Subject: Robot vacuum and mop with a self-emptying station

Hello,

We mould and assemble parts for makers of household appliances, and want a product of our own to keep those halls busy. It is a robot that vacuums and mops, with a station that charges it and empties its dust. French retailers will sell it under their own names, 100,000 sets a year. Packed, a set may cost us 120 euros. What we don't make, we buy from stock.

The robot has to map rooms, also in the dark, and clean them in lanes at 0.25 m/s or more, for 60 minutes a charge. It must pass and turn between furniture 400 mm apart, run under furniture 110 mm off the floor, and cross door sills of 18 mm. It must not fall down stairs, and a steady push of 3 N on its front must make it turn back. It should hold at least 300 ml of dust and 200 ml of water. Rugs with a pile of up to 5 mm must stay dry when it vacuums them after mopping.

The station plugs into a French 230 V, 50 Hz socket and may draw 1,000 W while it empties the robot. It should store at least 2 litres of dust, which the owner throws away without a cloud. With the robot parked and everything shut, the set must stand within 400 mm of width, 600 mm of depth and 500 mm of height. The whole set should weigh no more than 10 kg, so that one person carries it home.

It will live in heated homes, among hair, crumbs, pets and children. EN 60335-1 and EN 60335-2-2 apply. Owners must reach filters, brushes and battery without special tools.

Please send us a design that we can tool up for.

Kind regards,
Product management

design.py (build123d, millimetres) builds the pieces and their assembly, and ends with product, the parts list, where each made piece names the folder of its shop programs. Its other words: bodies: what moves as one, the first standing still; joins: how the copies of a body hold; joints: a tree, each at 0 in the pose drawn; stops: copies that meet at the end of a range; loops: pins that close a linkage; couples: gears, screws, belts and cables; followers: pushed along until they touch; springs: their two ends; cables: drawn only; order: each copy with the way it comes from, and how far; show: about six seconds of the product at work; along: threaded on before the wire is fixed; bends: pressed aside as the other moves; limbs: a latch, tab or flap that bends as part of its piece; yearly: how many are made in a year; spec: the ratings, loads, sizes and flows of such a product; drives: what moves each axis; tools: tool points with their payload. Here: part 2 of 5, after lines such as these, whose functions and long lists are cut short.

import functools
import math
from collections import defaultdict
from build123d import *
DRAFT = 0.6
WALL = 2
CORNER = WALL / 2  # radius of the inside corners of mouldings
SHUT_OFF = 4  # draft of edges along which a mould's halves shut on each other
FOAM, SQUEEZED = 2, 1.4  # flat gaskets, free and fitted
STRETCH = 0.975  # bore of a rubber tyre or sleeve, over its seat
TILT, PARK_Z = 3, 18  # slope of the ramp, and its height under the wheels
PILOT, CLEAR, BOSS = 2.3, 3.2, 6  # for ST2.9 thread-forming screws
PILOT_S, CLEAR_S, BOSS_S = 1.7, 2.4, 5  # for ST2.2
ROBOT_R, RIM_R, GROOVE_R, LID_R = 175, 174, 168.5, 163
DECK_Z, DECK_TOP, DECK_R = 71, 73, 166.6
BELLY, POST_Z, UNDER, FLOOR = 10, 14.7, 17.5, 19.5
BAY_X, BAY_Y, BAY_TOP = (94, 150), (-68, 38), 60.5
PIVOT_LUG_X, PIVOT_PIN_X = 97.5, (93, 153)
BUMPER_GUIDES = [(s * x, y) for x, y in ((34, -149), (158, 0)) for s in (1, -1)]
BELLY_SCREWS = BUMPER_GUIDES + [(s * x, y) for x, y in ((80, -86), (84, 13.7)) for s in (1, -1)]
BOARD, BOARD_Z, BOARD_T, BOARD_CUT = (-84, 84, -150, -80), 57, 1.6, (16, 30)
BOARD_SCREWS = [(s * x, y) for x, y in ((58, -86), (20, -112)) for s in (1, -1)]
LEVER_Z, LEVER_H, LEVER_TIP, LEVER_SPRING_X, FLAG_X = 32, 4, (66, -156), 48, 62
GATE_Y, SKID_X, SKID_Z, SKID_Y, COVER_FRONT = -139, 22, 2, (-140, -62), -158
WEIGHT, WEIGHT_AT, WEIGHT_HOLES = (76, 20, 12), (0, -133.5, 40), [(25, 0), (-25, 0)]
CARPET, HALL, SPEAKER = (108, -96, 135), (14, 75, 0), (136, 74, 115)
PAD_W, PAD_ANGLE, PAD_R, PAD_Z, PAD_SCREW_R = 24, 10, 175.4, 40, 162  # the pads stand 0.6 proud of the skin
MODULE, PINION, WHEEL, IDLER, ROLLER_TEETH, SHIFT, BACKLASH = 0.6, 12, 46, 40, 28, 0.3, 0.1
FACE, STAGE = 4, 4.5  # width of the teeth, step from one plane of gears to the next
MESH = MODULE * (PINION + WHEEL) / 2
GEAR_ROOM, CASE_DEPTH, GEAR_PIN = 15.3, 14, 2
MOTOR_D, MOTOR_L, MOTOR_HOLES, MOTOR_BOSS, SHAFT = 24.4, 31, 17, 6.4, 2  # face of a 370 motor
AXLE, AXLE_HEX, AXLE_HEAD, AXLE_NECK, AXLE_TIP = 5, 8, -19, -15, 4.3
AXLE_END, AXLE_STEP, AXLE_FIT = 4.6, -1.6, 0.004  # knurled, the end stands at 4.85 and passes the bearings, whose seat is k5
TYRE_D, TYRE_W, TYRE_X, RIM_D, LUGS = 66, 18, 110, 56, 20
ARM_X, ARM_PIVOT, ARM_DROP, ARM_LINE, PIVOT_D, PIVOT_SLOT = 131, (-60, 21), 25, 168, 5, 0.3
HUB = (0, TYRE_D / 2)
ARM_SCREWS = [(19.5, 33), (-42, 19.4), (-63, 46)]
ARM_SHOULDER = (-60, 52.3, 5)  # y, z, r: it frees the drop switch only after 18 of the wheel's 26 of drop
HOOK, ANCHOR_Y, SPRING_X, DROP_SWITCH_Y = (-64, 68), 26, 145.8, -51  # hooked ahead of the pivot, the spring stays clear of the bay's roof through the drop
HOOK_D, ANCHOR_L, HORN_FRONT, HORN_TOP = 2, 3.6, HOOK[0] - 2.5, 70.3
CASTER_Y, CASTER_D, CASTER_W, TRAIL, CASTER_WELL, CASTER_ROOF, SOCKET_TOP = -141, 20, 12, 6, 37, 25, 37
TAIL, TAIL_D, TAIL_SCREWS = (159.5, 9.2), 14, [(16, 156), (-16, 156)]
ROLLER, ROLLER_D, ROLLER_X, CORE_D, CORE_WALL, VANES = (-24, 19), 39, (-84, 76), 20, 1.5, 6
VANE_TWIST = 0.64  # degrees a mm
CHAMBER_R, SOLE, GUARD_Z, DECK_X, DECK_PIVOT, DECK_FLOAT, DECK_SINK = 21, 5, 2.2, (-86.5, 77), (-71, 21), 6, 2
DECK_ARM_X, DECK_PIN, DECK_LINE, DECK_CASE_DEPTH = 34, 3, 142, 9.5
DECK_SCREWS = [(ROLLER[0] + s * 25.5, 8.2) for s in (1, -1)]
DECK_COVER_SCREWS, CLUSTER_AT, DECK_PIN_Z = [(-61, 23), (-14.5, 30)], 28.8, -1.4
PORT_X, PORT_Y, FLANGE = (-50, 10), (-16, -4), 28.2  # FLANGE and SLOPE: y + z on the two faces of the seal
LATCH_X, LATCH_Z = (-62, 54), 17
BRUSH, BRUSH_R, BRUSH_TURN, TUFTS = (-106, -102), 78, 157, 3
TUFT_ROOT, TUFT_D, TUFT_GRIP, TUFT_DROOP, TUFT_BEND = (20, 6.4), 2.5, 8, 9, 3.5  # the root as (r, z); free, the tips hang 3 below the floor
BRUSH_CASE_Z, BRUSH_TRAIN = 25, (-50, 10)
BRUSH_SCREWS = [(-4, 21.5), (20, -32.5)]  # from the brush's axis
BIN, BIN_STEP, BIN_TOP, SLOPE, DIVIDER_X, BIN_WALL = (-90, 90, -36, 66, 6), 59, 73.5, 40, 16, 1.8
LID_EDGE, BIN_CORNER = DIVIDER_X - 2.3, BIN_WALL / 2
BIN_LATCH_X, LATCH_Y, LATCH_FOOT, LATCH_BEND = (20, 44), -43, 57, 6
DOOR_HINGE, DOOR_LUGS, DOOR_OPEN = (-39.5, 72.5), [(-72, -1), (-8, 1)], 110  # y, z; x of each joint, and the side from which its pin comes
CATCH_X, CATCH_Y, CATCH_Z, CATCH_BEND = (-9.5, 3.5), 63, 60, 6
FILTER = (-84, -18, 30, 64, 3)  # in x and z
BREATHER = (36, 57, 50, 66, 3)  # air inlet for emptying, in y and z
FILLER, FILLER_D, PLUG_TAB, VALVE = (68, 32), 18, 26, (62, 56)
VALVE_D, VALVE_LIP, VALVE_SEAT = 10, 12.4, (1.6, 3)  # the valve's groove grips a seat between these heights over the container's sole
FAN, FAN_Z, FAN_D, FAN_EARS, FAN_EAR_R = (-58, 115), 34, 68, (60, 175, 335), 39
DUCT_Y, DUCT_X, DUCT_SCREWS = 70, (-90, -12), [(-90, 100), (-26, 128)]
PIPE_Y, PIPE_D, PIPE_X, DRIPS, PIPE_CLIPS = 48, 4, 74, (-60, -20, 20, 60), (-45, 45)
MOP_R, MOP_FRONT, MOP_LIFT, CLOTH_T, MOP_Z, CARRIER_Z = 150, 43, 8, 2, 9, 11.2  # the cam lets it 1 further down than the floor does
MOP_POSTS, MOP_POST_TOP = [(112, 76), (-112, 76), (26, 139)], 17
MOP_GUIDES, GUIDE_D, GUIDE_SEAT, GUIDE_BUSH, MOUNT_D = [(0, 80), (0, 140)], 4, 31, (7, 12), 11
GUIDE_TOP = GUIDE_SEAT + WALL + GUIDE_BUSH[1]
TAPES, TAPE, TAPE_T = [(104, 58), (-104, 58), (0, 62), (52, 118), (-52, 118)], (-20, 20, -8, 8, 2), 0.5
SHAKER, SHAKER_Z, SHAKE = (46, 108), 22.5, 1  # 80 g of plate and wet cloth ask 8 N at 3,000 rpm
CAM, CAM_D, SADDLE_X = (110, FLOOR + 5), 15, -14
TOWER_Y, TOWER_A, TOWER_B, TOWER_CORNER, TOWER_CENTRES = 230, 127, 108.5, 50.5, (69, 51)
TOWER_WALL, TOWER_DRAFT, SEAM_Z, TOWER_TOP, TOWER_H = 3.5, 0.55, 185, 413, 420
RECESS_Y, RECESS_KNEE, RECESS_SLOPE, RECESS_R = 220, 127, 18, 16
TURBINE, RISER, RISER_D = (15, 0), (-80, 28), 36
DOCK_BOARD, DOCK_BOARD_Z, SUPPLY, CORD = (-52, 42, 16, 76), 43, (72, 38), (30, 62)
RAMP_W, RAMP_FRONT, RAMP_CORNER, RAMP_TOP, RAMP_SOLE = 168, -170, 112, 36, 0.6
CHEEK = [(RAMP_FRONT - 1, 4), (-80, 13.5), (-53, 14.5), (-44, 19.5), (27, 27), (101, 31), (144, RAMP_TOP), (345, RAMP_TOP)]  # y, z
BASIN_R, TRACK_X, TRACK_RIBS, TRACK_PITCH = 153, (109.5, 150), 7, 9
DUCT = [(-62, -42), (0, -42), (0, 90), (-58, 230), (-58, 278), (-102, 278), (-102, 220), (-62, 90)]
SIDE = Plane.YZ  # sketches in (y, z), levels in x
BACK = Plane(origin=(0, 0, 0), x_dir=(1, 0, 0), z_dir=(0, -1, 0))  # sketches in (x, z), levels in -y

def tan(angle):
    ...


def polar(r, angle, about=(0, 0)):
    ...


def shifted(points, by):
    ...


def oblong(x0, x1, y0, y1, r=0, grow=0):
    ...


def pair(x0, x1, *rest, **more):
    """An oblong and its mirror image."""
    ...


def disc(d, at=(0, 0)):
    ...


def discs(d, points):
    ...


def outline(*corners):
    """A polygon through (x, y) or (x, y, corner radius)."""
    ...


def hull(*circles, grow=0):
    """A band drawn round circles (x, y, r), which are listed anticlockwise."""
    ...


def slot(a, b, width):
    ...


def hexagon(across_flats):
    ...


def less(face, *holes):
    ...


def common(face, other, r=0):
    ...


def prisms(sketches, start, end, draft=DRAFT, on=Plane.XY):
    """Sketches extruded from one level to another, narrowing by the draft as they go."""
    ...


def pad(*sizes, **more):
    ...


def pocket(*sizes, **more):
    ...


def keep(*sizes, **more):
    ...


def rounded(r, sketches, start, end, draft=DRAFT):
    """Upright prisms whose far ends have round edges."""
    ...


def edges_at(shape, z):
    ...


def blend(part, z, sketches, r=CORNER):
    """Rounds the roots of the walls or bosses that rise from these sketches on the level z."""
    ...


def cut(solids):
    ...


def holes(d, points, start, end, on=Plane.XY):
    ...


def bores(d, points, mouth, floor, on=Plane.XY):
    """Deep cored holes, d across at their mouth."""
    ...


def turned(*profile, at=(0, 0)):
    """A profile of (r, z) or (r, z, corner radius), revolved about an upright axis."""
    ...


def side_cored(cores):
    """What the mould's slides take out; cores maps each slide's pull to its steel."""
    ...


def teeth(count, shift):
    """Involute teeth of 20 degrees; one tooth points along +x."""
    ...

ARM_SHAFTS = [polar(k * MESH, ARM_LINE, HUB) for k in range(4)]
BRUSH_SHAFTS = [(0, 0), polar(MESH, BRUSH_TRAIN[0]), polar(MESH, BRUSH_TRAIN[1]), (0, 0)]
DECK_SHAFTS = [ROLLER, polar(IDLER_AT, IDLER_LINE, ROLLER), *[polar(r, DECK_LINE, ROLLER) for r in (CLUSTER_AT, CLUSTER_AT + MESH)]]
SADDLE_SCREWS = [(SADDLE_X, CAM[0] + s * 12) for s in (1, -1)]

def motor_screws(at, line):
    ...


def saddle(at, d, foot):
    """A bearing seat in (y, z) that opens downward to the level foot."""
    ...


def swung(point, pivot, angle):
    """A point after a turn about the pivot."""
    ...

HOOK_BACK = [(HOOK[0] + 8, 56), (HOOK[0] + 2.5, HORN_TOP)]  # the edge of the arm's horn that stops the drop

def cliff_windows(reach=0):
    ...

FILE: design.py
def make_bottom_cover():
    inside = BELLY + WALL
    with BuildPart() as cover:
        add(turned((0, BELLY), (161.8, BELLY), (164.2, POST_Z), (0, POST_Z)))
        pad(pair(146, 153.5, ARM_PIVOT[0] - 3, ARM_PIVOT[0] + 10), POST_Z, BELLY)
        # skids carry caster and brush deck over sills; their slope goes on from the chassis's prows
        with BuildPart() as skids:
            runners = pair(SKID_X - 1.3, SKID_X + 1.3, -168, -56)
            pad(pair(SKID_X - 3, SKID_X + 3, -170, -54), POST_Z, BELLY, 0)
            pad(runners, POST_Z, SKID_Z)
            blend(skids, BELLY, runners)
        nose = [(-170, POST_Z), (COVER_FRONT, POST_Z), (COVER_FRONT, POST_Z - 0.6), (SKID_Y[0], SKID_Z), (-170, SKID_Z)]
        pocket([outline(*nose), outline((SKID_Y[1], SKID_Z), (-55, SKID_Z), (-55, SKID_Z + 5))], -100, 100, 0, SIDE)
        with BuildPart(mode=Mode.SUBTRACT):
            add(turned((0, POST_Z), (162, POST_Z), (160.5, inside, CORNER), (0, inside)))
            pocket(outline(*shifted(nose, (3.5, 0))), -100, 100, 0, SIDE)
            holes(10, BELLY_SCREWS, inside, POST_Z)
        pocket(oblong(-170, 170, MOP_FRONT - 2, 170), BELLY, POST_Z)
        # posts close the pivot seats, and carry the brush deck
        pad(pair(BAY_X[0], PIVOT_LUG_X, ARM_PIVOT[0] - 2.4, ARM_PIVOT[0] + 2.4) + pair(BAY_X[1], PIVOT_PIN_X[1], ARM_PIVOT[0] - 2.4, ARM_PIVOT[0] + 2.4), inside, ARM_PIVOT[1] - PIVOT_D / 2 - 0.1)
        pad(pair(DECK_ARM_X + 2.2, DECK_ARM_X + 5.2, DECK_PIVOT[0] - 1.5, DECK_PIVOT[0] + 1.5), inside, DECK_PIVOT[1] - DECK_PIN / 2 - 0.1)
        pad(pair(DECK_ARM_X - 1.3, DECK_ARM_X + 1.3, -61, -57), inside, DECK_PIVOT[1] - 3 - (-57 - DECK_PIVOT[0]) * tan(DECK_SINK))
        pocket(discs(6.4, BELLY_SCREWS), BELLY, POST_Z - WALL, 0)
        openings = pair(TYRE_X - 2, BAY_X[1] - 0.4, -56, 36, 3) + [oblong(-92, 92, -55, 7, 3), slot((0, CASTER_Y), (0, -ROBOT_R), CASTER_WELL + 1), disc(24, BRUSH), disc(14.4, CARPET)]
        pocket(openings + cliff_windows(9) + discs(CLEAR, BELLY_SCREWS), BELLY, POST_Z, 0)
    return cover.part


def make_counterweight():
    """Keeps the caster down with a full tank: the centre of mass stays 6 ahead of the axle."""
    length, width, high = WEIGHT
    with BuildPart() as bar:
        extrude(oblong(-length / 2, length / 2, -width / 2, width / 2), high)
        holes(CLEAR, WEIGHT_HOLES, 0, high)
    return bar.part


def make_bumper_lever():
    """About its pivot and the middle of its height; the right one is the left one turned over."""
    (px, py), half = BUMPER_GUIDES[0], LEVER_H / 2
    tip = (LEVER_TIP[0] - px, LEVER_TIP[1] - py)
    with BuildPart() as lever:
        pad(hull((0, 0, 5), (*tip, 3.05)), -half, half)
        pad([oblong(FLAG_X - px - 0.8, FLAG_X - px + 0.8, -6, GATE_Y - py - 1.7), oblong(LEVER_SPRING_X - px - 3.5, LEVER_SPRING_X - px + 3.5, -3, 2)], -half, half)
        pad(oblong(LEVER_SPRING_X - px - 1.3, LEVER_SPRING_X - px + 1.3, 0, 6), -half, half)
        holes(BOSS + 0.2, [(0, 0)], -half, half)
    return lever.part


def make_main_board():
    x0, x1, y0, y1 = BOARD
    dx, dy = BOARD_CUT
    with BuildPart() as board:
        pad(outline((x0, y1), (x0, y0 + dy), (x0 + dx, y0 + dy, 2), (x0 + dx, y0), (x1 - dx, y0), (x1 - dx, y0 + dy, 2), (x1, y0 + dy), (x1, y1)), 0, BOARD_T, 0)
        holes(2.7, BOARD_SCREWS, 0, BOARD_T)
    return board.part


# Contact strips: thickness, inside radius, screw from the end; then flat lengths and the bends between them
CONTACT_T, CONTACT_R, CONTACT_HOLE = 0.3, 0.8, 5
PAD_FLATS, PAD_BENDS = (PAD_R - PAD_SCREW_R + CONTACT_HOLE - CONTACT_R - CONTACT_T, 17), (-90,)
LEAF_W, LEAF_FLATS, LEAF_BENDS = 10, (9, 22, 3, 4.5), (-28, 31, 50)


def contact_strip(width, flats, bends):
    """Its foot lies on z = 0 and runs along +y, with the screw hole at the origin."""
    point, way = (-CONTACT_HOLE, CONTACT_T / 2), 0
    with BuildPart() as strip:
        with BuildSketch(SIDE):
            with BuildLine():
                Line(*[polar(CONTACT_T / 2, s, point) for s in (90, -90)])
                for length, bend in zip(flats, (*bends, 0)):
                    start, point = point, polar(length, way, point)
                    for s in (90, -90):
                        Line(polar(CONTACT_T / 2, way + s, start), polar(CONTACT_T / 2, way + s, point))
                    if bend:
                        centre = polar(CONTACT_R + CONTACT_T / 2, way + math.copysign(90, bend), point)
                        for s in (90, -90):
                            ThreePointArc(*[swung(polar(CONTACT_T / 2, way + s, point), centre, a) for a in (0, bend / 2, bend)])
                        point, way = swung(point, centre, bend), way + bend
                Line(*[polar(CONTACT_T / 2, way + s, point) for s in (90, -90)])
            make_face()
        extrude(amount=width / 2, both=True)
        holes(CLEAR, [(0, 0)], -1, 1)
    return strip.part


def make_charging_pad():
    return contact_strip(PAD_W, PAD_FLATS, PAD_BENDS)


# ---------------------------------------------------------------- gears, shared by wheels, roller and side brush
def make_motor_pinion():
    with BuildPart() as pinion:
        extrude(teeth(PINION, SHIFT), FACE, dir=(0, 0, 1))
        holes(SHAFT - 0.05, [(0, 0)], 0, FACE)
    return pinion.part


def make_cluster_gear():
    """The pinion stands on z = 0, the wheel one stage higher."""
    top = STAGE + FACE
    with BuildPart() as gear:
        extrude(teeth(PINION, SHIFT), STAGE, dir=(0, 0, 1))
        pad(teeth(WHEEL, -SHIFT), STAGE, top, 0)
        cut(turned((3, top), (3.2, top - 1.8), (10.8, top - 1.8), (11, top)))
        holes(GEAR_PIN + 0.1, [(0, 0)], 0, top)
    return gear.part


def make_output_gear():
    with BuildPart() as gear:
        extrude(teeth(WHEEL, -SHIFT), FACE, dir=(0, 0, 1))
        add(turned((0, -1.4), (3.4, -1.4), (4.6, 0), (0, 0)))
        cut(turned((5, FACE), (5.2, FACE - 1.8), (10.8, FACE - 1.8), (11, FACE)))
        holes(AXLE_END - 0.05, [(0, 0)], -2, FACE)
    return gear.part


def make_idler_gear():
    with BuildPart() as gear:
        extrude(teeth(IDLER, -SHIFT), FACE, dir=(0, 0, 1))
        cut(turned((2.8, FACE), (3, FACE - 1.8), (8.4, FACE - 1.8), (8.6, FACE)))
        holes(GEAR_PIN + 0.1, [(0, 0)], 0, FACE)
    return gear.part


def make_roller_gear():
    """Its hub runs in the gear case and takes the roller's square end; its stub runs in the cover."""
    with BuildPart() as gear:
        extrude(teeth(ROLLER_TEETH, SHIFT), FACE, dir=(0, 0, 1))
        pad(disc(11.8), 0, -2.5, 0)
        add(turned((0, FACE), (3.5, FACE), (3.4, DECK_CASE_DEPTH - 0.7), (2.4, DECK_CASE_DEPTH - 0.7), (2.4, DECK_CASE_DEPTH + 1.5), (0, DECK_CASE_DEPTH + 1.5)))
        pocket(oblong(-3.1, 3.1, -3.1, 3.1), -2.5, 2.2)
        holes(2, [(0, 0)], FACE, 12)
    return gear.part


def make_axle():
    """Hexagon head for the wheel or brush, knurled tip for the output gear; z = 0 is the gear case's floor."""
    r, end = (AXLE + AXLE_FIT) / 2, AXLE_END / 2
    with BuildPart() as axle:
        pad(hexagon(AXLE_HEX), AXLE_HEAD, AXLE_NECK, 0)
        add(turned((0, AXLE_NECK), (r, AXLE_NECK), (r, AXLE_STEP - 0.2), (end, AXLE_STEP + 0.2), (end, AXLE_TIP), (0, AXLE_TIP)))
        chamfer(axle.edges().sort_by(Axis.Z)[-1], 0.3)
    return axle.part


def gear_seats(shafts):
    """On a gear case's floor: the bosses under two cluster gears, with holes for their pins."""
    pad(disc(5, shafts[1]), 0, 0.4, 0)
    pad(disc(5, shafts[1]), -WALL, -WALL - 2, 0)
    pad(disc(5, shafts[2]), 0, STAGE + 0.4)
    bores(GEAR_PIN + 0.02, shafts[1:2], 0.4, -3)
    bores(GEAR_PIN + 0.06, shafts[2:3], STAGE + 0.4, -1)


def gear_keepers(shafts):
    """Under a gear case's cover: the bosses over the same gears."""
    pad(disc(5, shafts[1]), CASE_DEPTH, 2 * STAGE + 0.1)
    pad(disc(5, shafts[2]), CASE_DEPTH, 3 * STAGE + 0.1, 0)
    bores(GEAR_PIN + 0.14, shafts[1:3], 2 * STAGE, CASE_DEPTH + 1.05)


def motor_face(at, line, start, end):
    pocket([disc(MOTOR_BOSS + 0.1, at)] + discs(CLEAR, motor_screws(at, line)), start, end, 0)


# ---------------------------------------------------------------- wheels
def arm_shape(grow=0):
    return hull((*ARM_SCREWS[0], 2), (*HUB, GEAR_ROOM), (*ARM_SHAFTS[2], GEAR_ROOM), ARM_SHOULDER, (*ARM_PIVOT, 3), (*HUB, GEAR_ROOM), grow=grow)


@functools.cache
def make_left_arm_case():
    """Sketched in the robot's (y, z); its own z runs outboard from the floor of the case."""
    boss = disc(15.4, HUB)
    with BuildPart() as case:
        pad(arm_shape(WALL), CASE_DEPTH, -WALL)
        cut(rounded(CORNER, arm_shape(), CASE_DEPTH, 0))
        pad(discs(BOSS_S + 0.4, ARM_SCREWS) + [disc(PIVOT_D + 3.6, ARM_PIVOT)], 0, CASE_DEPTH)
        pad(disc(PIVOT_D + 4, ARM_PIVOT), -WALL, PIVOT_LUG_X + 0.4 - ARM_X)
        pad(boss, -WALL, -12)
        blend(case, -WALL, boss)
        cut(turned((0, -12), (5.8, -12), (5.505, -11.7), (5.46, -7), (4.6, -7), (4.6, -6), (5.46, -6), (5.512, -0.4), (5.9, 0), (0, 0), at=HUB))  # seats of two 685 bearings
        gear_seats(ARM_SHAFTS)
        motor_face(ARM_SHAFTS[3], ARM_LINE, -WALL, 0)
        cut(turned((0, -40), (3, -40), (2.62, 0), (2.47, 0.5), (2.47, 8), (2.65, 8.4), (2.75, CASE_DEPTH), (0, CASE_DEPTH), at=ARM_PIVOT))  # press seat of the pivot pin
        bores(PILOT_S, ARM_SCREWS, CASE_DEPTH, 1)
    return case.part


@functools.cache
def make_left_arm_cover():
    """The gear pins locate it; the pivot pin only clocks it, in a slot that points between them."""
    top, (y, z) = CASE_DEPTH + WALL, polar(1.5 * MESH, ARM_LINE, HUB)
    line = math.degrees(math.atan2(z - ARM_PIVOT[1], y - ARM_PIVOT[0]))
    with BuildPart() as cover:
        pad(arm_shape(WALL), CASE_DEPTH, top, 0)
        pad(outline((HORN_FRONT, 48), *HOOK_BACK, (HORN_FRONT, HORN_TOP, 1.5)), CASE_DEPTH, top, 0)  # horn for the spring
        pad(disc(PIVOT_D + 4, ARM_PIVOT), top, BAY_X[1] - 0.3 - ARM_X)
        gear_keepers(ARM_SHAFTS)
        pocket(discs(CLEAR_S, ARM_SCREWS) + [disc(HOOK_D, HOOK)], CASE_DEPTH, top, 0)
        pocket(slot(*[polar(s * PIVOT_SLOT, line, ARM_PIVOT) for s in (1, -1)], PIVOT_D + 0.3), CASE_DEPTH, top + 4)
    return cover.part


def make_right_arm_case():
    with BuildPart() as case:
        add(make_left_arm_case())
        mirror(about=Plane.XY, mode=Mode.REPLACE)
    return case.part


def make_right_arm_cover():
    with BuildPart() as cover:
        add(make_left_arm_cover())
        mirror(about=Plane.XY, mode=Mode.REPLACE)
    return cover.part


def tyre_keys():
    return [outline(*[polar(RIM_D / 2 + dr, a + da) for dr, da in ((-1.5, -2), (1, -1.6), (1, 1.6), (-1.5, 2))]) for a in range(9, 360, 72)]


def make_wheel_rim():
    """From its inboard face; the outboard side laps the bearing boss and keeps hair out."""
    r, seat, lean = RIM_D / 2, ARM_X + AXLE_NECK - TYRE_X, TYRE_W * tan(DRAFT)
    with BuildPart() as rim:
        add(turned((0, 1.5), (6.5, 1.5), (6.7, seat - 0.5, CORNER), (r - 2.1, seat - 0.5, CORNER), (r - 2, 0), (r, 0), (r - lean, TYRE_W), (r - 2, TYRE_W), (r - 2.2, seat + 2, CORNER),
                   (10.6, seat + 2, CORNER), (10.4, seat + 8), (8.9, seat + 8), (8.7, seat + 2, CORNER), (4, seat + 2), (3.4, seat + 2.95), (0, seat + 2.95)))
        pad(tyre_keys(), 0, TYRE_W - 3)
        pocket(hexagon(AXLE_HEX + 0.02), seat, 0, -DRAFT)
        holes(AXLE + 0.2, [(0, 0)], 0, TYRE_W)
    return rim.part


def make_tyre():
    r, lean = RIM_D / 2 * STRETCH, TYRE_W * tan(DRAFT)
    with BuildPart() as tyre:
        add(turned((r, 0), (TYRE_D / 2, 0), (TYRE_D / 2, TYRE_W), (r - lean, TYRE_W)))
        pocket(tyre_keys(), 0, TYRE_W - 3)
        for level, stagger in ((0, 4.5), (TYRE_W / 2 + 1, 13.5)):  # two staggered rows of lugs
            with BuildSketch(Plane.XY.offset(level)), PolarLocations(TYRE_D / 2, LUGS, stagger):
                RectangleRounded(4.4, 3.6, 0.8)
            extrude(amount=TYRE_W / 2 - 1, mode=Mode.SUBTRACT)
    return tyre.part


CASTER_AXLE = (TRAIL, CASTER_D / 2)


def fork_cores(axle):
    return {pull: prisms(disc(3.15, axle), s * CASTER_W / 2, s * 80, 0, SIDE) for pull, s in (("+X", 1), ("-X", -1))}


def make_caster_fork(cored=True):
    under, top = CASTER_D + 1.5, CASTER_ROOF - 0.1
    with BuildPart() as fork:
        add(turned((0, under), (17, under), (16.8, top - 1), (5, top - 1), (4.6, top), (0, top)))
        pad(pair(CASTER_W / 2 + 0.25, CASTER_W / 2 + 3.2, -6, TRAIL + 5), under, CASTER_D / 2 - 4)
        pocket(outline((-7, under), (-7, 0), (TRAIL, 0)), -12, 12, 0, SIDE)
        holes(GUIDE_D - 0.05, [(0, 0)], under, top)
        if cored:
            side_cored(fork_cores(CASTER_AXLE))
    return fork.part


def small_wheel(d):
    """Tight on the grooved middle of its pin, whose plain ends run in the fork."""
    r, half = d / 2, CASTER_W / 2
    side = [(1.54, half), (3, half), (3.1, 1), (r - 2.2, 1), (r - 2.1, half), (r - 1, half), (r - 0.1, half - 3)]
    with BuildPart() as wheel:
        add(turned(*side, (r, 0), *[(x, -z) for x, z in reversed(side)], (1.47, 0)))
    return wheel.part


def make_caster_wheel():
    return small_wheel(CASTER_D)


def make_tail_roller():
    return small_wheel(TAIL_D)


def make_tail_fork(cored=True):
    (y, z), gap = TAIL, CASTER_W / 2 + 0.25
    with BuildPart() as fork:
        pad(pair(gap, gap + 3, y - 6, y + 6), UNDER - WALL, z - 5)
        keep(slot(TAIL, (y, UNDER + 5), 9), -12, 12, 0, SIDE)
        keep(oblong(-12, 12, y - 4.4, y + 4.4), UNDER - WALL, 0)
        pad(oblong(-20, 20, y - 7.5, y + 7, 3), UNDER - WALL, UNDER, 0)
        pocket([oblong(-gap, gap, y - 4, y + 4)] + discs(CLEAR_S, TAIL_SCREWS), UNDER - WALL, UNDER, 0)
        if cored:
            side_cored(fork_cores(TAIL))
    return fork.part


STEM_L = SOCKET_TOP + 0.1 - CASTER_D - 1


def make_caster_stem():
    r = GUIDE_D / 2
    with BuildPart() as stem:
        add(turned((0, -STEM_L), (r - 0.3, -STEM_L), (r, 0.3 - STEM_L), (r, 0), (3.5, 0), (3.5, 1.6, 0.4), (0, 1.6)))
    return stem.part


# ---------------------------------------------------------------- roller and its deck
def brush_deck_cores():
    pins = lambda s: prisms(disc(DECK_PIN - 0.04, DECK_PIVOT), s * (DECK_ARM_X - 3), s * (DECK_ARM_X + 4), 0, SIDE) + prisms(disc(5, DECK_PIVOT), s * (DECK_ARM_X + 3), s * 160, 0, SIDE)
    return {"+X": pins(1) + prisms(discs(PILOT_S, DECK_SCREWS), DECK_X[1] - 9, DECK_X[1] + 3, 0, SIDE) + prisms(oblong(-54, 6, 6, 11), DECK_X[1] + 2, 160, 0, SIDE), "-X": pins(-1)}


def make_brush_deck(cored=True):
    (y, z), (x0, x1) = ROLLER, DECK_X
    with BuildPart() as deck:
        pad(saddle(ROLLER, 2 * (CHAMBER_R + WALL), SOLE), x0 - 1, x1, 0, SIDE)
        pocket(oblong(-120, x0, -80, 30), SOLE, 60, -DRAFT)
        pad(oblong(x0 - 4.2, x0 + 1, y - 6.5, y + 6.5), SOLE, z + 6.5)  # seat of the idler bush
        pad([oblong(x1 - 11, x1 + 1, a - 3.2, a + 3.2) for a, _ in DECK_SCREWS], SOLE, 11.4)
        pocket(oblong(x1, 120, -80, 30), 0, 60, 0)
        pad([oblong(x - 5, x + 5, y - 25, y + 25) for x in LATCH_X], SOLE, LATCH_Z)
        with BuildPart():  # suction outlet
            pad(oblong(*PORT_X, *PORT_Y, grow=3), z, 52)
            pocket(outline((-30, FLANGE + 30), (10, FLANGE - 10), (10, 60)), -60, 20, 0, SIDE)
        with BuildPart():  # the arms on which it floats
            py, pz = DECK_PIVOT
            pad(pair(DECK_ARM_X - 1.7, DECK_ARM_X + 1.7, py - 6, y), SOLE, 30)
            keep(outline((y - 15, SOLE), (y - 15, pz + 3), (py - 3, pz + 3, 2.5), (py - 3.2, pz - 3), (y - 30.5, pz - 3), (y - 24, SOLE)), -60, 60, 0, SIDE)
        with BuildPart(mode=Mode.SUBTRACT) as chamber:
            pad(saddle(ROLLER, 2 * CHAMBER_R, SOLE), x0, x1, 0, SIDE)
            pocket(oblong(-120, x0 + WALL, -80, 30), SOLE, 60, -DRAFT)
            fillet(chamber.faces().sort_by(Axis.X)[0].edges() - edges_at(chamber, SOLE), CORNER)
        pocket(saddle(ROLLER, 8.05, SOLE), x0 - 2.2, x0 + 4, 0, SIDE)
        pocket(oblong(*PORT_X, *PORT_Y, 2), z, 60)
        if cored:
            side_cored(brush_deck_cores())
    return deck.part


def make_roller_guard():
    (y, z), (x0, x1) = ROLLER, DECK_X
    with BuildPart() as guard:
        pad(oblong(x0 - 4, x1 + 4, y - 28, y + 28, 3), SOLE, GUARD_Z, 10)
        pocket([outline((y + s * 21, GUARD_Z), (y + s * 29, GUARD_Z), (y + s * 29, SOLE - 1)) for s in (1, -1)], -100, 100, 0, SIDE)  # it rides up on sills and on the port seal
        pad(oblong(x0 - 2, x0 + 1.6, y - 3.8, y + 3.8), SOLE, z - 4.05)  # holds the idler bush up
        pad([oblong(x + out * 5.15, x + out * 7.15, y + s * 23.3, y + s * 27) for x, out in zip(LATCH_X, (-1, 1)) for s in (1, -1)], SOLE, SOLE + 3)  # lugs locate it endwise
        for x in LATCH_X:
            for s in (1, -1):
                barb = [(25.15, SOLE), (26.6, SOLE), (26.3, LATCH_Z + 3), (25.3, LATCH_Z + 3), (24.3, LATCH_Z + 0.7), (24.3, LATCH_Z + 0.4), (25, LATCH_Z)]  # the ledge slopes: a pull takes the guard off
                with BuildPart():
                    pad(outline(*[(y + s * a, b) for a, b in barb]), x - 5, x + 5, 0, SIDE)
                    keep(oblong(x - 4.4, x + 4.4, y - 30, y + 30), SOLE, z, SHUT_OFF)
        windows = [oblong(x - 5, x + 5, y + s * 23.4, y + s * 25.15) for x in LATCH_X for s in (1, -1)]
        pocket(windows + [oblong(ROLLER_X[0] + 1, ROLLER_X[1] - 2, y - 15, y + 15, 2)], SOLE, 0, -2)
    return guard.part


def deck_case_shape(grow=0):
    return hull((*ROLLER, 10.5), (*DECK_COVER_SCREWS[1], 2), (*DECK_SHAFTS[1], 13.2), (*DECK_SHAFTS[3], 12), (*DECK_COVER_SCREWS[0], 2), grow=grow)


def make_roller_gear_case():
    """Sketched in the robot's (y, z); its own z runs outboard from the floor of the case."""
    with BuildPart() as case:
        pad(deck_case_shape(WALL), 0, DECK_CASE_DEPTH)
        pocket(deck_case_shape(), DECK_CASE_DEPTH, 0)
        pad([deck_case_shape(WALL), saddle(ROLLER, 2 * (CHAMBER_R + WALL), SOLE), slot(*DECK_SCREWS, 6)], 0, -WALL, 0)
        pad(discs(BOSS_S + 0.4, DECK_COVER_SCREWS), 0, DECK_CASE_DEPTH)
        pad(discs(5, DECK_SHAFTS[1:3]) + [disc(15, ROLLER)], 0, 0.4, 0)
        holes(GEAR_PIN - 0.03, DECK_SHAFTS[1:3], DECK_PIN_Z, 1)
        holes(1.2, DECK_SHAFTS[1:3], -WALL, 1)
        holes(12, [ROLLER], -WALL, 1)
        holes(CLEAR_S, DECK_SCREWS, -WALL, 0)
        bores(PILOT_S, DECK_COVER_SCREWS, DECK_CASE_DEPTH, 0)
        motor_face(DECK_SHAFTS[3], DECK_LINE, -WALL, 0)
    return case.part


def make_roller_gear_cover():
    top = DECK_CASE_DEPTH + 1.4
    with BuildPart() as cover:
        pad(deck_case_shape(WALL), DECK_CASE_DEPTH, top, 0)
        pad(disc(5, DECK_SHAFTS[2]), DECK_CASE_DEPTH, 2 * STAGE + 0.1, 0)
        pad(disc(2.4, polar(9.8, 30, DECK_SHAFTS[1])), DECK_CASE_DEPTH, STAGE + 0.2)  # keeps the idler down
        pad(discs(5, DECK_SHAFTS[1:3]), DECK_CASE_DEPTH - 0.2, top + 1, 0)  # seats for the far ends of both pins
        holes(GEAR_PIN + 0.05, DECK_SHAFTS[1:3], 0, top - 0.2)
        pocket(discs(CLEAR_S, DECK_COVER_SCREWS) + [disc(5, ROLLER)], 0, top, 0)
    return cover.part


CORE_L, CROSS_PIN_Z, CROSS_HOLE = ROLLER_X[1] - ROLLER_X[0] - 5, 4, 1.95
VANE_APEX = sum(PORT_X) / 2 - ROLLER_X[0] - 3


def make_roller_core():
    with BuildPart() as core:
        extrude(less(disc(CORE_D), disc(CORE_D - 2 * CORE_WALL)), CORE_L)
        holes(CROSS_HOLE, [(0, CORE_L - CROSS_PIN_Z)], -CORE_D, CORE_D, SIDE)
    return core.part

def make_roller_sleeve(bored=True):
    """Rubber, with swept-back vanes that carry the deck and bend by 0.5. They wind in a V, which leads dirt to the suction port."""
    tip, apex = ROLLER_D / 2, VANE_APEX
    section = Pos(0, 0, apex) * outline(polar(11, 7), polar(tip, -12), polar(tip, -16), polar(11, -7))
    with BuildPart() as sleeve:
        extrude(disc(CORE_D + 4), CORE_L)
        for run in (-apex, CORE_L - apex):
            vane = Solid.extrude_linear_with_rotation(section, (0, 0, apex), (0, 0, run), VANE_TWIST * run)
            with PolarLocations(0, VANES, 15):
                add(vane)
        if bored:
            holes(CORE_D * STRETCH, [(0, 0)], 0, CORE_L)
    return sleeve.part


def roller_plug():
    """The cup that both end caps press into the core with; its flange stands on z = 0. In use the deck's end walls shut both caps in."""
    r = CORE_D / 2 - CORE_WALL
    with BuildPart() as plug:
        add(turned((r - 1, 0), (r + 0.14, 0), (r + 0.11, -3), (r - 0.6, -6), (r - 1, -6)))  # six crush ribs take up the scatter of the tube's bore
        keep([slot(polar(r - 2, a), polar(r + 1, a), 1) for a in range(30, 360, 60)], 0, -7)
        add(turned((0, 0), (r - 2, 0), (r - 1.8, -7), (r - 0.4, -7), (r - 0.1, 0), (12, 0), (12, 1), (6, 2), (0, 2)))
    return plug.part


def make_roller_drive_cap():
    with BuildPart() as cap:
        add(roller_plug())
        pad(oblong(-3, 3, -3, 3), 2, 4.6, 0)
        pad(oblong(-3, 3, -3, 3), 4.6, 7.1, 10)  # tapered, so that the roller swings out
        pocket(oblong(-10, 10, -1.05, 1.05), -CROSS_PIN_Z + 1.2, -8, -DRAFT)  # takes the core's cross pin
        pocket(disc(3), 0, 5.5)
    return cap.part


def make_roller_idler_cap():
    with BuildPart() as cap:
        add(roller_plug())
        add(turned((0, 2), (3.5, 2), (3.4, 3.5), (1.95, 3.5), (1.95, 7), (1.6, 7.4), (0, 7.4)))
    return cap.part


SEAL_T, SEAL_GAP = 11.5, (SLOPE - FLANGE) / math.sqrt(2)
PORT_L = (PORT_Y[1] - PORT_Y[0]) * math.sqrt(2)


def make_inlet_seal():
    with BuildPart() as seal:
        port = (*PORT_X, -PORT_L / 2, PORT_L / 2, 2)
        extrude(less(oblong(*port, grow=6), oblong(*port)), SEAL_T)
    return seal.part


# ---------------------------------------------------------------- side brush
def brush_case_shape(grow=0):
    return hull(*[(*p, GEAR_ROOM) for p in BRUSH_SHAFTS[:3]], grow=grow)


def brush_case_ears():
    return [slot(p, (p[0] / 3, p[1] / 3), 6) for p in BRUSH_SCREWS]


def make_brush_gear_case():
    with BuildPart() as case:
        pad(brush_case_shape(WALL), CASE_DEPTH, -WALL)
        pad(brush_case_ears(), CASE_DEPTH, 3)
        pocket(brush_case_shape(), CASE_DEPTH, 0)
        add(turned((0, -12), (4.3, -12), (4.5, -4), (7, -WALL), (0, -WALL)))
        cut(turned((0, -12), (AXLE / 2 + 0.05, -12), (AXLE / 2 + 0.15, -1), (4.2, -1), (5.2, 0), (0, 0)))  # plain bearing
        gear_seats(BRUSH_SHAFTS)
        bores(CLEAR + 0.1, BRUSH_SCREWS, CASE_DEPTH, 3)
    return case.part


def make_brush_gear_cover():
    top = CASE_DEPTH + WALL
    with BuildPart() as cover:
        pad([brush_case_shape(WALL)] + brush_case_ears(), CASE_DEPTH, top, 0)
        gear_keepers(BRUSH_SHAFTS)
        motor_face((0, 0), BRUSH_TRAIN[1], CASE_DEPTH, top)
        holes(CLEAR, BRUSH_SCREWS, CASE_DEPTH, top)
    return cover.part


TUFT_PLACES = [Rot(0, 0, a) * Pos(TUFT_ROOT[0], 0, TUFT_ROOT[1]) * Rot(0, 90 + TUFT_DROOP, 0) for a in range(0, 360, 360 // TUFTS)]


def make_side_brush(drilled=True):
    """Soft, so that its arms bend back at walls and its hub pulls off the axle."""
    seat, neck = BRUSH_CASE_Z + AXLE_HEAD, BRUSH_CASE_Z + AXLE_NECK
    mouth = polar(TUFT_GRIP, -TUFT_DROOP, TUFT_ROOT)
    over, under = (polar(s * 2.3, 90 - TUFT_DROOP, mouth) for s in (1, -1))
    with BuildPart() as arm:
        pad(outline((8, seat - 2), (19, seat - 2), under, over, (18, seat + 2.9), (14, seat + 0.6), (8, seat + 0.6)), -4, 4, 0, BACK)
        keep(oblong(0, 40, -2.4, 2.4), 2, 10)
    with BuildPart() as brush:
        add(turned((0, seat - 2), (11, seat - 2), (10.8, seat), (6.5, seat), (6.2, neck + 2.8), (0, neck + 2.8)))
        with PolarLocations(0, TUFTS):
            add(arm.part)
        for place in TUFT_PLACES if drilled else []:
            holes(TUFT_D, [(0, 0)], 0, TUFT_GRIP + 1, Plane(place))
        pocket(hexagon(AXLE_HEX + 0.1), seat, neck + 3, -DRAFT)
        # two barbs snap over the axle's head
        pocket([oblong(-1.9, 1.9, s * 2.8, s * 4.4) for s in (1, -1)], seat - 2, neck + 0.05, 0)
        for s in (1, -1):
            pad(outline((s * 4.5, neck + 0.05), (s * 3.65, neck + 0.05), (s * 3.65, neck + 0.4), (s * 4.5, neck + 2.6)), -1.4, 1.4, 0, SIDE)
    return brush.part


# ---------------------------------------------------------------- container, air and water
def catch_groove(inset):
    return oblong(*CATCH_X, CATCH_Y + 1.5, 80, 0.1, 1.5 + inset)


def container_body(inset):
    x0, x1, y0, y1, r = BIN
    slope = SLOPE + inset * math.sqrt(2)
    step, floor = BIN_STEP + inset, FLOOR + inset
    with BuildPart() as body:
        pad(oblong(*BIN, grow=-inset), BIN_TOP, floor)
        pocket(outline((y0 - 1, step + 8 + 1.2 * inset), (y0 + 3 + 0.6 * inset, step, 2 * BIN_WALL - inset), (slope - step, step, BIN_CORNER + inset), (slope - floor, floor), (y0 - 1, floor)), x0, x1, 0, SIDE)
        if not inset:
            fillet(edges_at(body, floor), BIN_CORNER + BIN_WALL)
    return body.part


def door_pin_cores(d, start, end):
    return {"+X" if s > 0 else "-X": prisms(disc(d, DOOR_HINGE), x + s * start, x + s * end, 0, SIDE) + prisms(disc(4, DOOR_HINGE), x + s * end, s * 170, 0, SIDE) for x, s in DOOR_LUGS}


def container_cores():
    cores = door_pin_cores(GEAR_PIN + 0.15, -5.5, 0)
    return {**cores, "+Y": prisms(oblong(*FILTER), 4 - BIN[3], -140, 0, BACK), "-X": cores["-X"] + prisms(oblong(*BREATHER), BIN[0] + 4, -170, 0, SIDE) + prisms(oblong(-44, 58, 50, 76), -100, -170, 0, SIDE)}


INLET_Y = [y + (SLOPE - FLANGE) / 2 for y in PORT_Y]


def make_container(cored=True):
    """Dust to the robot's right of the divider, water to its left."""
    with BuildPart() as container:
        add(container_body(0))
        with BuildPart(mode=Mode.PRIVATE) as rooms:
            add(container_body(BIN_WALL))
            pocket(oblong(DIVIDER_X - 1.3, DIVIDER_X + 1.3, -60, 90), FLOOR, BIN_TOP)
        for room in rooms.solids():
            sides = room.faces().filter_by(lambda f: abs(f.normal_at().X) > 0.99).sort_by(SortBy.AREA)[-2:]
            with BuildPart(mode=Mode.SUBTRACT):
                add(room.fillet(BIN_CORNER, edges_at(room, FLOOR + BIN_WALL) + sides.edges().filter_by_position(Axis.Z, FLOOR + WALL, BIN_TOP - 0.1)))
                pocket(catch_groove(BIN_WALL), BIN_TOP, FLOOR, -DRAFT)
        pocket(catch_groove(0), BIN_TOP, FLOOR, -DRAFT)
        pad(disc(VALVE_LIP + 0.4 + 2 * BIN_WALL, VALVE), FLOOR + BIN_WALL, FLOOR + VALVE_SEAT[1])
        pocket(disc(VALVE_LIP + 0.4, VALVE), FLOOR, FLOOR + VALVE_SEAT[0])
        pocket([oblong(*PORT_X, *INLET_Y, 2), disc(VALVE_D, VALVE)], FLOOR, BIN_STEP, 0)
        (y, z), rim = DOOR_HINGE, BIN_TOP - SQUEEZED
        pocket(oblong(-100, LID_EDGE - 0.2, -50, 80), rim, BIN_TOP, 0)  # room for the door's gasket
        pad(oblong(*CATCH_X, CATCH_Y - 1, CATCH_Y + 1), rim, CATCH_Z)  # ledge for its catch
        with BuildPart():  # lugs of its hinge
            pad([oblong(x - s * 4.8, x, y - 2.7, BIN[2] + 1) for x, s in DOOR_LUGS], z + 3, z - 5)
            keep(outline((BIN[2] + 1, z - 4.5), (BIN[2] + 1, rim), (y + 2.7, rim), (y + 2.6, z + 2.6, 2.2), (y - 2.6, z + 2.6, 2.2), (y - 2.5, z - 2.6)), -90, 10, 0, SIDE)
        if cored:
            side_cored(container_cores())
    return container.part


def make_container_lid():
    """Welded over the water."""
    top, grips, (fx, fy) = BIN_TOP + WALL, [(23, 49, y, y + 14, 5) for y in (-6, 20)], FILLER
    room, scoop = (DIVIDER_X - 1, *BIN[1:]), (fx - 9, fx + 9, fy - PLUG_TAB - 14, fy - 18, 4)
    with BuildPart() as lid:
        pad(common(oblong(*BIN), oblong(LID_EDGE, 100, -50, 80)), BIN_TOP, top, 0)
        pad(less(oblong(*room, grow=-BIN_WALL - 0.1), oblong(*room, grow=-BIN_WALL - 1.3)), BIN_TOP, BIN_TOP - 1.5, 0)  # a tongue locates it for welding
        with BuildPart():  # ledge for the door's gasket
            wall, rim = DIVIDER_X - 0.85, BIN_TOP - SQUEEZED
            pad(outline((wall, BIN_TOP), (LID_EDGE, BIN_TOP), (LID_EDGE, rim), (LID_EDGE - 4.2, rim), (LID_EDGE - 4.1, rim - 1.6), (wall, rim - 1.6)), -80, 50, 0, BACK)
            keep(oblong(0, wall, BIN[2] + BIN_WALL + 0.05, BIN[3] - BIN_WALL - 0.05, BIN_CORNER), BIN_TOP, rim - 1.6, 1)
        for wells, depth in ((grips, 12), ([scoop], 9)):
            outsides = [oblong(*g, grow=BIN_WALL) for g in wells]
            add(rounded(BIN_CORNER + BIN_WALL, outsides, BIN_TOP, top - depth, 3))
            blend(lid, BIN_TOP, outsides, BIN_CORNER)
            cut(rounded(BIN_CORNER, [oblong(*g) for g in wells], top, top - depth + BIN_WALL, 3))
        with BuildPart():  # U spring whose barb hooks 1.1 under the top shell
            y0, y, foot, ledge = BIN[2], LATCH_Y, LATCH_FOOT, DECK_Z - 0.4
            pad(outline((y0 + 1, BIN_TOP), (y0 - 0.3, BIN_TOP), (y0 - 0.5, foot, 2.5), (y + 0.2, foot, 2.5), (y, ledge - 5), (y - 1.4, ledge - 0.8), (y - 1.4, ledge), (y, ledge), (y + 0.1, top),
                        (y + 1.2, top), (y + 1.4, foot + 1.3, 1.3), (y0 - 1.9, foot + 1.3, 1.3), (y0 - 1.7, top), (y0 + 1, top)), 0, 60, 0, SIDE)
            keep(oblong(*BIN_LATCH_X, -60, 0), foot, top)
        pad([disc(FILLER_D + 12, FILLER), oblong(fx - 8, fx + 8, fy - 17.5, fy)], BIN_TOP, BIN_TOP - WALL, 0)
        pocket([disc(FILLER_D + 8, FILLER), oblong(fx - 6, fx + 6, fy - 21, fy)], BIN_TOP, top, 0)
        holes(FILLER_D, [FILLER], 60, top)
    return lid.part


def door_shape(inset=0):
    return less(oblong(*BIN, grow=-inset), oblong(LID_EDGE - 0.4 - inset, 100, -50, 80), catch_groove(inset))


def make_dust_door(cored=True):
    """Opens the whole dust room. The square heels of its lugs stop it against the container's wall."""
    (y, z), top, back = DOOR_HINGE, BIN_TOP + WALL, CATCH_Y
    with BuildPart() as door:
        pad(door_shape(), BIN_TOP, top, 0)
        with BuildPart():
            pad([oblong(x + s * 0.2, x + s * 7.2, y - 5, y + 6) for x, s in DOOR_LUGS], z - 3, top)
            keep(outline((y + 5, top), (y - 2.9, top, 2.6), (y - 3.1, z - 2.6), (y + 2.6, z - 2.6, 2), (y + 2.7, BIN_TOP), (y + 5, BIN_TOP)), -90, 10, 0, SIDE)
        pad(oblong(CATCH_X[0], CATCH_X[1], back - 1, back + 2.6), BIN_TOP, top, 0)
        pad(oblong(CATCH_X[0], CATCH_X[1], back + 1.1, back + 2.6), BIN_TOP, CATCH_Z - 5)  # catch: a finger lifts its end
        barb = (CATCH_X[0] + 4, CATCH_X[1] - 4)
        pad(outline((back + 1.5, CATCH_Z - 0.05), (back + 0.1, CATCH_Z - 0.05), (back + 0.1, CATCH_Z - 0.6), (back + 1.5, CATCH_Z - 3)), *barb, 0, SIDE)
        pocket(oblong(barb[0] - 0.3, barb[1] + 0.3, back - 0.2, back + 1.3), CATCH_Z - 0.05, top, -DRAFT)
        if cored:
            side_cored(dust_door_cores())
    return door.part


def dust_door_cores():
    return door_pin_cores(GEAR_PIN - 0.03, -0.5, 7.2)


def make_door_gasket():
    with BuildPart() as gasket:
        extrude(less(door_shape(0.4), door_shape(3.6)), FOAM)
    return gasket.part


def make_fill_plug():
    r = FILLER_D / 2 + 0.12
    with BuildPart() as plug:  # vented through its middle, and peeled out by its tab
        add(turned((0.65, 0), (r - 1.6, 0), (r - 1.5, -5), (r - 0.5, -5), (r, -3), (r, 0), (r + 3, 0), (r + 3, 1.8), (0.65, 1.8)))
        pad(oblong(-5.5, 5.5, -PLUG_TAB, -5, 3), 0, 1.8, 0)
    return plug.part


FLAP_T = 0.8


def make_inlet_flap():
    """Smaller than its port: it bends inward for cleaning, and outward when the station empties the container."""
    with BuildPart() as flap:
        extrude(oblong(PORT_X[0] + 0.6, PORT_X[1] - 0.6, 0.8 - PORT_L / 2, PORT_L / 2 + 6, 2), FLAP_T)
    return flap.part


def make_emptying_flap():
    """Stiff: it lifts 0.5 at the 0.3 kPa of cleaning, and opens at the station's 6 kPa."""
    with BuildPart() as flap:
        extrude(oblong(*BREATHER[:3], BREATHER[3] + 3, 1, grow=2), 3)
    return flap.part


FAN_DUCT = [(*DUCT_X, DUCT_Y, DUCT_Y + 10), (FAN[0] - 26, FAN[0] + 26, DUCT_Y + 3, FAN[1] + 25, 10)]


def fan_duct_body(inset):
    with BuildPart() as body:
        for plan, top in zip(FAN_DUCT, (69, FAN_Z - 2)):
            pad(oblong(*plan, grow=-inset), FLOOR + SQUEEZED, top - inset)
        fillet(body.edges() - edges_at(body, FLOOR + SQUEEZED), CORNER)
    return body.part


def make_fan_duct_gasket():
    with BuildPart() as gasket:
        pad([oblong(*plan, grow=0.8) for plan in FAN_DUCT], 0, FOAM, 0)
        pocket(oblong(*FAN_DUCT[1], grow=-4.2), 0, FOAM, 0)
    return gasket.part


def fan_duct_cores():
    return {"-Y": prisms(oblong(*FILTER), -DUCT_Y - 3.5, 0, 0, BACK)}


def make_fan_duct(cored=True):
    with BuildPart() as duct:
        add(fan_duct_body(0))
        pad([slot(p, (FAN[0], p[1]), 8) for p in DUCT_SCREWS], FLOOR + SQUEEZED, FLOOR + SQUEEZED + WALL, 0)
        cut(fan_duct_body(1.6))
        pocket([disc(32, FAN)] + discs(CLEAR_S, DUCT_SCREWS), FLOOR, FAN_Z, 0)
        if cored:
            side_cored(fan_duct_cores())
    return duct.part


def make_filter_gasket():
    with BuildPart() as gasket:
        extrude(less(oblong(*FILTER, grow=4.5), oblong(*FILTER, grow=-2)), 5)  # squeezed to 3.5
    return gasket.part


def make_fan_seal():
    with BuildPart() as seal:
        extrude(less(disc(46), disc(32)), 3)  # squeezed to 2
    return seal.part


def make_muffler():
    with BuildPart() as muffler:
        extrude(oblong(60, 88, FLOOR, 62, 2), 12)
    return muffler.part


def make_drip_pipe():
    """Along x; a nipple takes the hose at +x, and a cap closes the other end."""
    with BuildPart() as pipe:
        pad(less(disc(PIPE_D), disc(PIPE_D - 1)), -PIPE_X, PIPE_X, 0, SIDE)
        holes(1, [(x, 0) for x in DRIPS], -PIPE_D, 0)
    return pipe.part


# ---------------------------------------------------------------- mop
def mop_shape(grow=0):
    return common(disc(2 * (MOP_R + grow)), oblong(-200, 200, MOP_FRONT, 200), 6)


def make_mop_cloth():
    with BuildPart() as cloth:
        extrude(mop_shape(), CLOTH_T)
    return cloth.part


def make_mop_plate():
    top, (x, y) = MOP_Z + WALL, SHAKER
    with BuildPart() as plate:
        pad(mop_shape(), MOP_Z, top, 0)
        pad(discs(BOSS, MOP_POSTS), top, MOP_POST_TOP)
        pad([oblong(x + s * 8.05, x + s * 10.2, y - 6, y + 6) for s in (1, -1)], top, MOP_POST_TOP)  # slot for the eccentric's bearing
        holes(PILOT, MOP_POSTS, top - 0.6, MOP_POST_TOP)
        pocket([slot((d - 3, PIPE_Y), (d + 3, PIPE_Y), 5) for d in DRIPS], MOP_Z, top, 0)
        pocket([Pos(*p) * oblong(*TAPE, grow=0.5) for p in TAPES], MOP_Z, MOP_Z + 2 * TAPE_T, 0)
    return plate.part


CAM_TOP = CAM[1] + MOP_LIFT / 2 + CAM_D / 2


def make_mop_carrier():
    top, y, dome = CARRIER_Z + WALL, CAM[0], disc(36, SHAKER)
    ways = [((px - SHAKE - 0.3, py), (px + SHAKE + 0.3, py)) for px, py in MOP_POSTS]
    with BuildPart() as carrier:
        pad(outline((-122, 66, 6), (122, 66, 6), (122, 84, 6), (45, 148, 10), (-45, 148, 10), (-122, 84, 6)), CARRIER_Z, top, 0)
        pad(dome, top, SHAKER_Z)
        blend(carrier, top, dome)
        pad([slot(*w, BOSS + 3.6) for w in ways], top, MOP_POST_TOP - 0.2)
        pocket([slot(*w, BOSS + 0.3) for w in ways], CARRIER_Z, MOP_POST_TOP)
        pad(discs(GUIDE_D + 3.6, MOP_GUIDES), top, top + 11.3)
        holes(GUIDE_D - 0.03, MOP_GUIDES, CARRIER_Z + 1.3, top + 11.3)
        pad([oblong(11.5, 13.1, 82, 146), oblong(-8.4, -6.8, 68, 146)], top, UNDER - 0.6)  # ribs from spring to spring
        pad(oblong(-108, 108, 89.4, 91), top, UNDER - 0.6)  # a rib carries their force out to the wings
        pad(pair(60, 62, 78, 90) + pair(101, 103, 83, 90), top, UNDER - 0.2)  # upper stops
        cut(rounded(CORNER, disc(32, SHAKER), CARRIER_Z, SHAKER_Z - WALL))
        motor_face(SHAKER, 0, top, SHAKER_Z)
        # the hook by which the cam lifts it
        with BuildPart():
            pad(outline((7, top), (9.8, top), (9.2, CAM_TOP + 2.5), (-3, CAM_TOP + 2.5), (-3, CAM_TOP), (6.7, CAM_TOP)), -y - 9, -y + 9, 0, BACK)
            keep(oblong(-9, 15, y - 8.4, y + 8.4), top, GUIDE_TOP, SHUT_OFF)
        pocket(oblong(-4.5, 7, y - 11, y + 11), CARRIER_Z, top, 0)
    return carrier.part


def make_guide_mount():
    """Rubber between the chassis and the bush of a guide pin: it takes up the shake, and lets the mop lie flat."""
    return tube(MOUNT_D, GUIDE_BUSH[0] * STRETCH, GUIDE_BUSH[1])


def make_mop_eccentric():
    with BuildPart() as eccentric:
        add(turned((0, 0), (3.7, 0), (4.01, 0.4), (4.01, 5), (5, 5), (5, 6), (0, 6), at=(0, SHAKE)))  # seat of a 688 bearing
        holes(SHAFT - 0.05, [(0, 0)], 0, 6)
        holes(1.8, [(0, 3)], 1.5, 6)
    return eccentric.part


def make_lift_cam():
    throw = (0, MOP_LIFT / 2)
    with BuildPart() as cam:
        pad(disc(CAM_D, throw), 0, 3, 0)
        pad(disc(6.6), 3, 6)
        pocket(common(disc(2.96), oblong(-2, 2, -2, 0.99)), 0, 6, 0)  # D shaft of an N20 gear motor
    return cam.part


def make_lift_saddle():
    with BuildPart() as strap:
        pad(oblong(-4, 4, -16, 16, 3), 0, WALL, 0)
        pad(oblong(-16.9, 6, -7.9, 7.9), 0, 10 + WALL)
        pocket(oblong(-15.15, 8, -6.15, 6.15), 0, 10)
        pocket(oblong(-13, -1, -2, 2, 1), 10, 10 + WALL, 0)  # for the motor's lead
        holes(CLEAR_S, [(0, y - CAM[0]) for _, y in SADDLE_SCREWS], 0, WALL)
    return strap.part


# ---------------------------------------------------------------- station
@functools.cache
def tower_shape(inset=0, y=0):
    """The tower's plan at its seam: four bulging faces and four round corners."""
    (cx, cy), r = TOWER_CENTRES, TOWER_CORNER - inset
    side = 2 * math.degrees(math.atan((TOWER_A - TOWER_CORNER - cx) / cy))
    front = 90 - 2 * math.degrees(math.atan((TOWER_B - TOWER_CORNER - cy) / cx))
    p, m, q = (polar(r, a, TOWER_CENTRES) for a in (side, 45, front))
    with BuildSketch() as sketch:
        with BuildLine():
            for s in (1, -1):
                ThreePointArc((s * p[0], y - p[1]), (s * (TOWER_A - inset), y), (s * p[0], y + p[1]))
                ThreePointArc((-q[0], y + s * q[1]), (0, y + s * (TOWER_B - inset)), (q[0], y + s * q[1]))
                for t in (1, -1):
                    ThreePointArc(*[(s * a, y + t * b) for a, b in (p, m, q)])
        make_face()
    return sketch.face()


FLARE = (TOWER_TOP - SEAM_Z) * tan(TOWER_DRAFT)  # how much wider the top is than the seam


def recess(depth, y=0):
    """The room for the robot in (y, z), grown by depth."""
    back, knee = RECESS_Y + depth + y, RECESS_KNEE + depth * tan(45 - RECESS_SLOPE / 2)
    return outline((back - 130, -1), (back + 0.8, -1), (back - 0.6, knee, RECESS_R + depth), (back - 130, knee + 130 * tan(RECESS_SLOPE)))


def ramp_plan(inset):
    half = [(RAMP_W, RAMP_FRONT, RAMP_CORNER), (RAMP_W, 120, 45), (135, 158, 45), (TOWER_A + 1.7, RECESS_Y + TOWER_WALL + 0.2)]
    with BuildSketch() as sketch:
        add(outline(*half, *[(-c[0], *c[1:]) for c in reversed(half)]))
        if inset:
            offset(amount=-inset, kind=Kind.INTERSECTION)
    return sketch.face()


PARKED = Pos(0, 0, PARK_Z) * Rot(TILT, 0, 0)


@functools.cache
def ramp_body(inset):
    """The ramp as a solid block, or with an inset the room under it."""
    ground, sole = Plane(PARKED), RAMP_SOLE
    with BuildPart() as body:
        pad(outline((CHEEK[0][0], -5), *[(y, z - inset) for y, z in CHEEK], (CHEEK[-1][0], -5)), -200, 200, 0, SIDE)
        pocket(hull((0, 0, BASIN_R + inset / 2), (0, -200, BASIN_R + inset / 2)), -inset, 20, -50, ground)  # basin between the cheeks
        pocket(oblong(-16, 16, 130, TAIL[0] + 5, 4, inset / 2), -inset, 20, -40, ground)  # bay for the tail roller
        pad(oblong(-72, 72, -146, -50, 35), -inset, -inset - 9, -70, ground)  # hump for the caster
        for s in (1, -1):  # grips in the side edges
            pocket(outline((-80 - inset, 15), (-76 - inset, 9.5 - inset), (-54 + inset, 12 - inset), (-43 + inset, 21 - inset), (-43, 25)), s * (RAMP_W - 8 - inset), s * 200, 0, SIDE)
        with BuildPart(mode=Mode.INTERSECT):
            pad(ramp_plan(inset), sole, 50, 1)
            pad(common(tower_shape(TOWER_WALL - 1.5 + inset, TOWER_Y), oblong(-200, 200, RECESS_Y - 10, 400)), sole, 50, 1)
        if inset:
            fillet(edges_at(body, RAMP_TOP - inset).filter_by_position(Axis.Y, TOWER_Y, 400), inset / 2)
    return body.part


def duct_shape(grow=0):
    with BuildSketch() as sketch:
        add(outline(*[(*p, 4) for p in DUCT]))
        if grow:
            offset(amount=grow)
    return sketch.face()


def track_z(y):
    (y0, z0), (y1, z1) = CHEEK[:2]
    return z0 + (z1 - z0) * (y - y0) / (y1 - y0)


SUPPLY_SCREWS = [(SUPPLY[0] + s * 24, SUPPLY[1] + s * 16) for s in (1, -1)]


def riser_socket(at, level, s):
    """Its mouth squeezes a 35 x 2.5 O-ring by a fifth."""
    return turned(*[(RISER_D / 2 + r, level + s * z) for r, z in ((0.15, 0), (4.1, 0), (4, 10), (2.4, 10), (2, 9.2), (1.96, 6), (0.25, 6))], at=at)
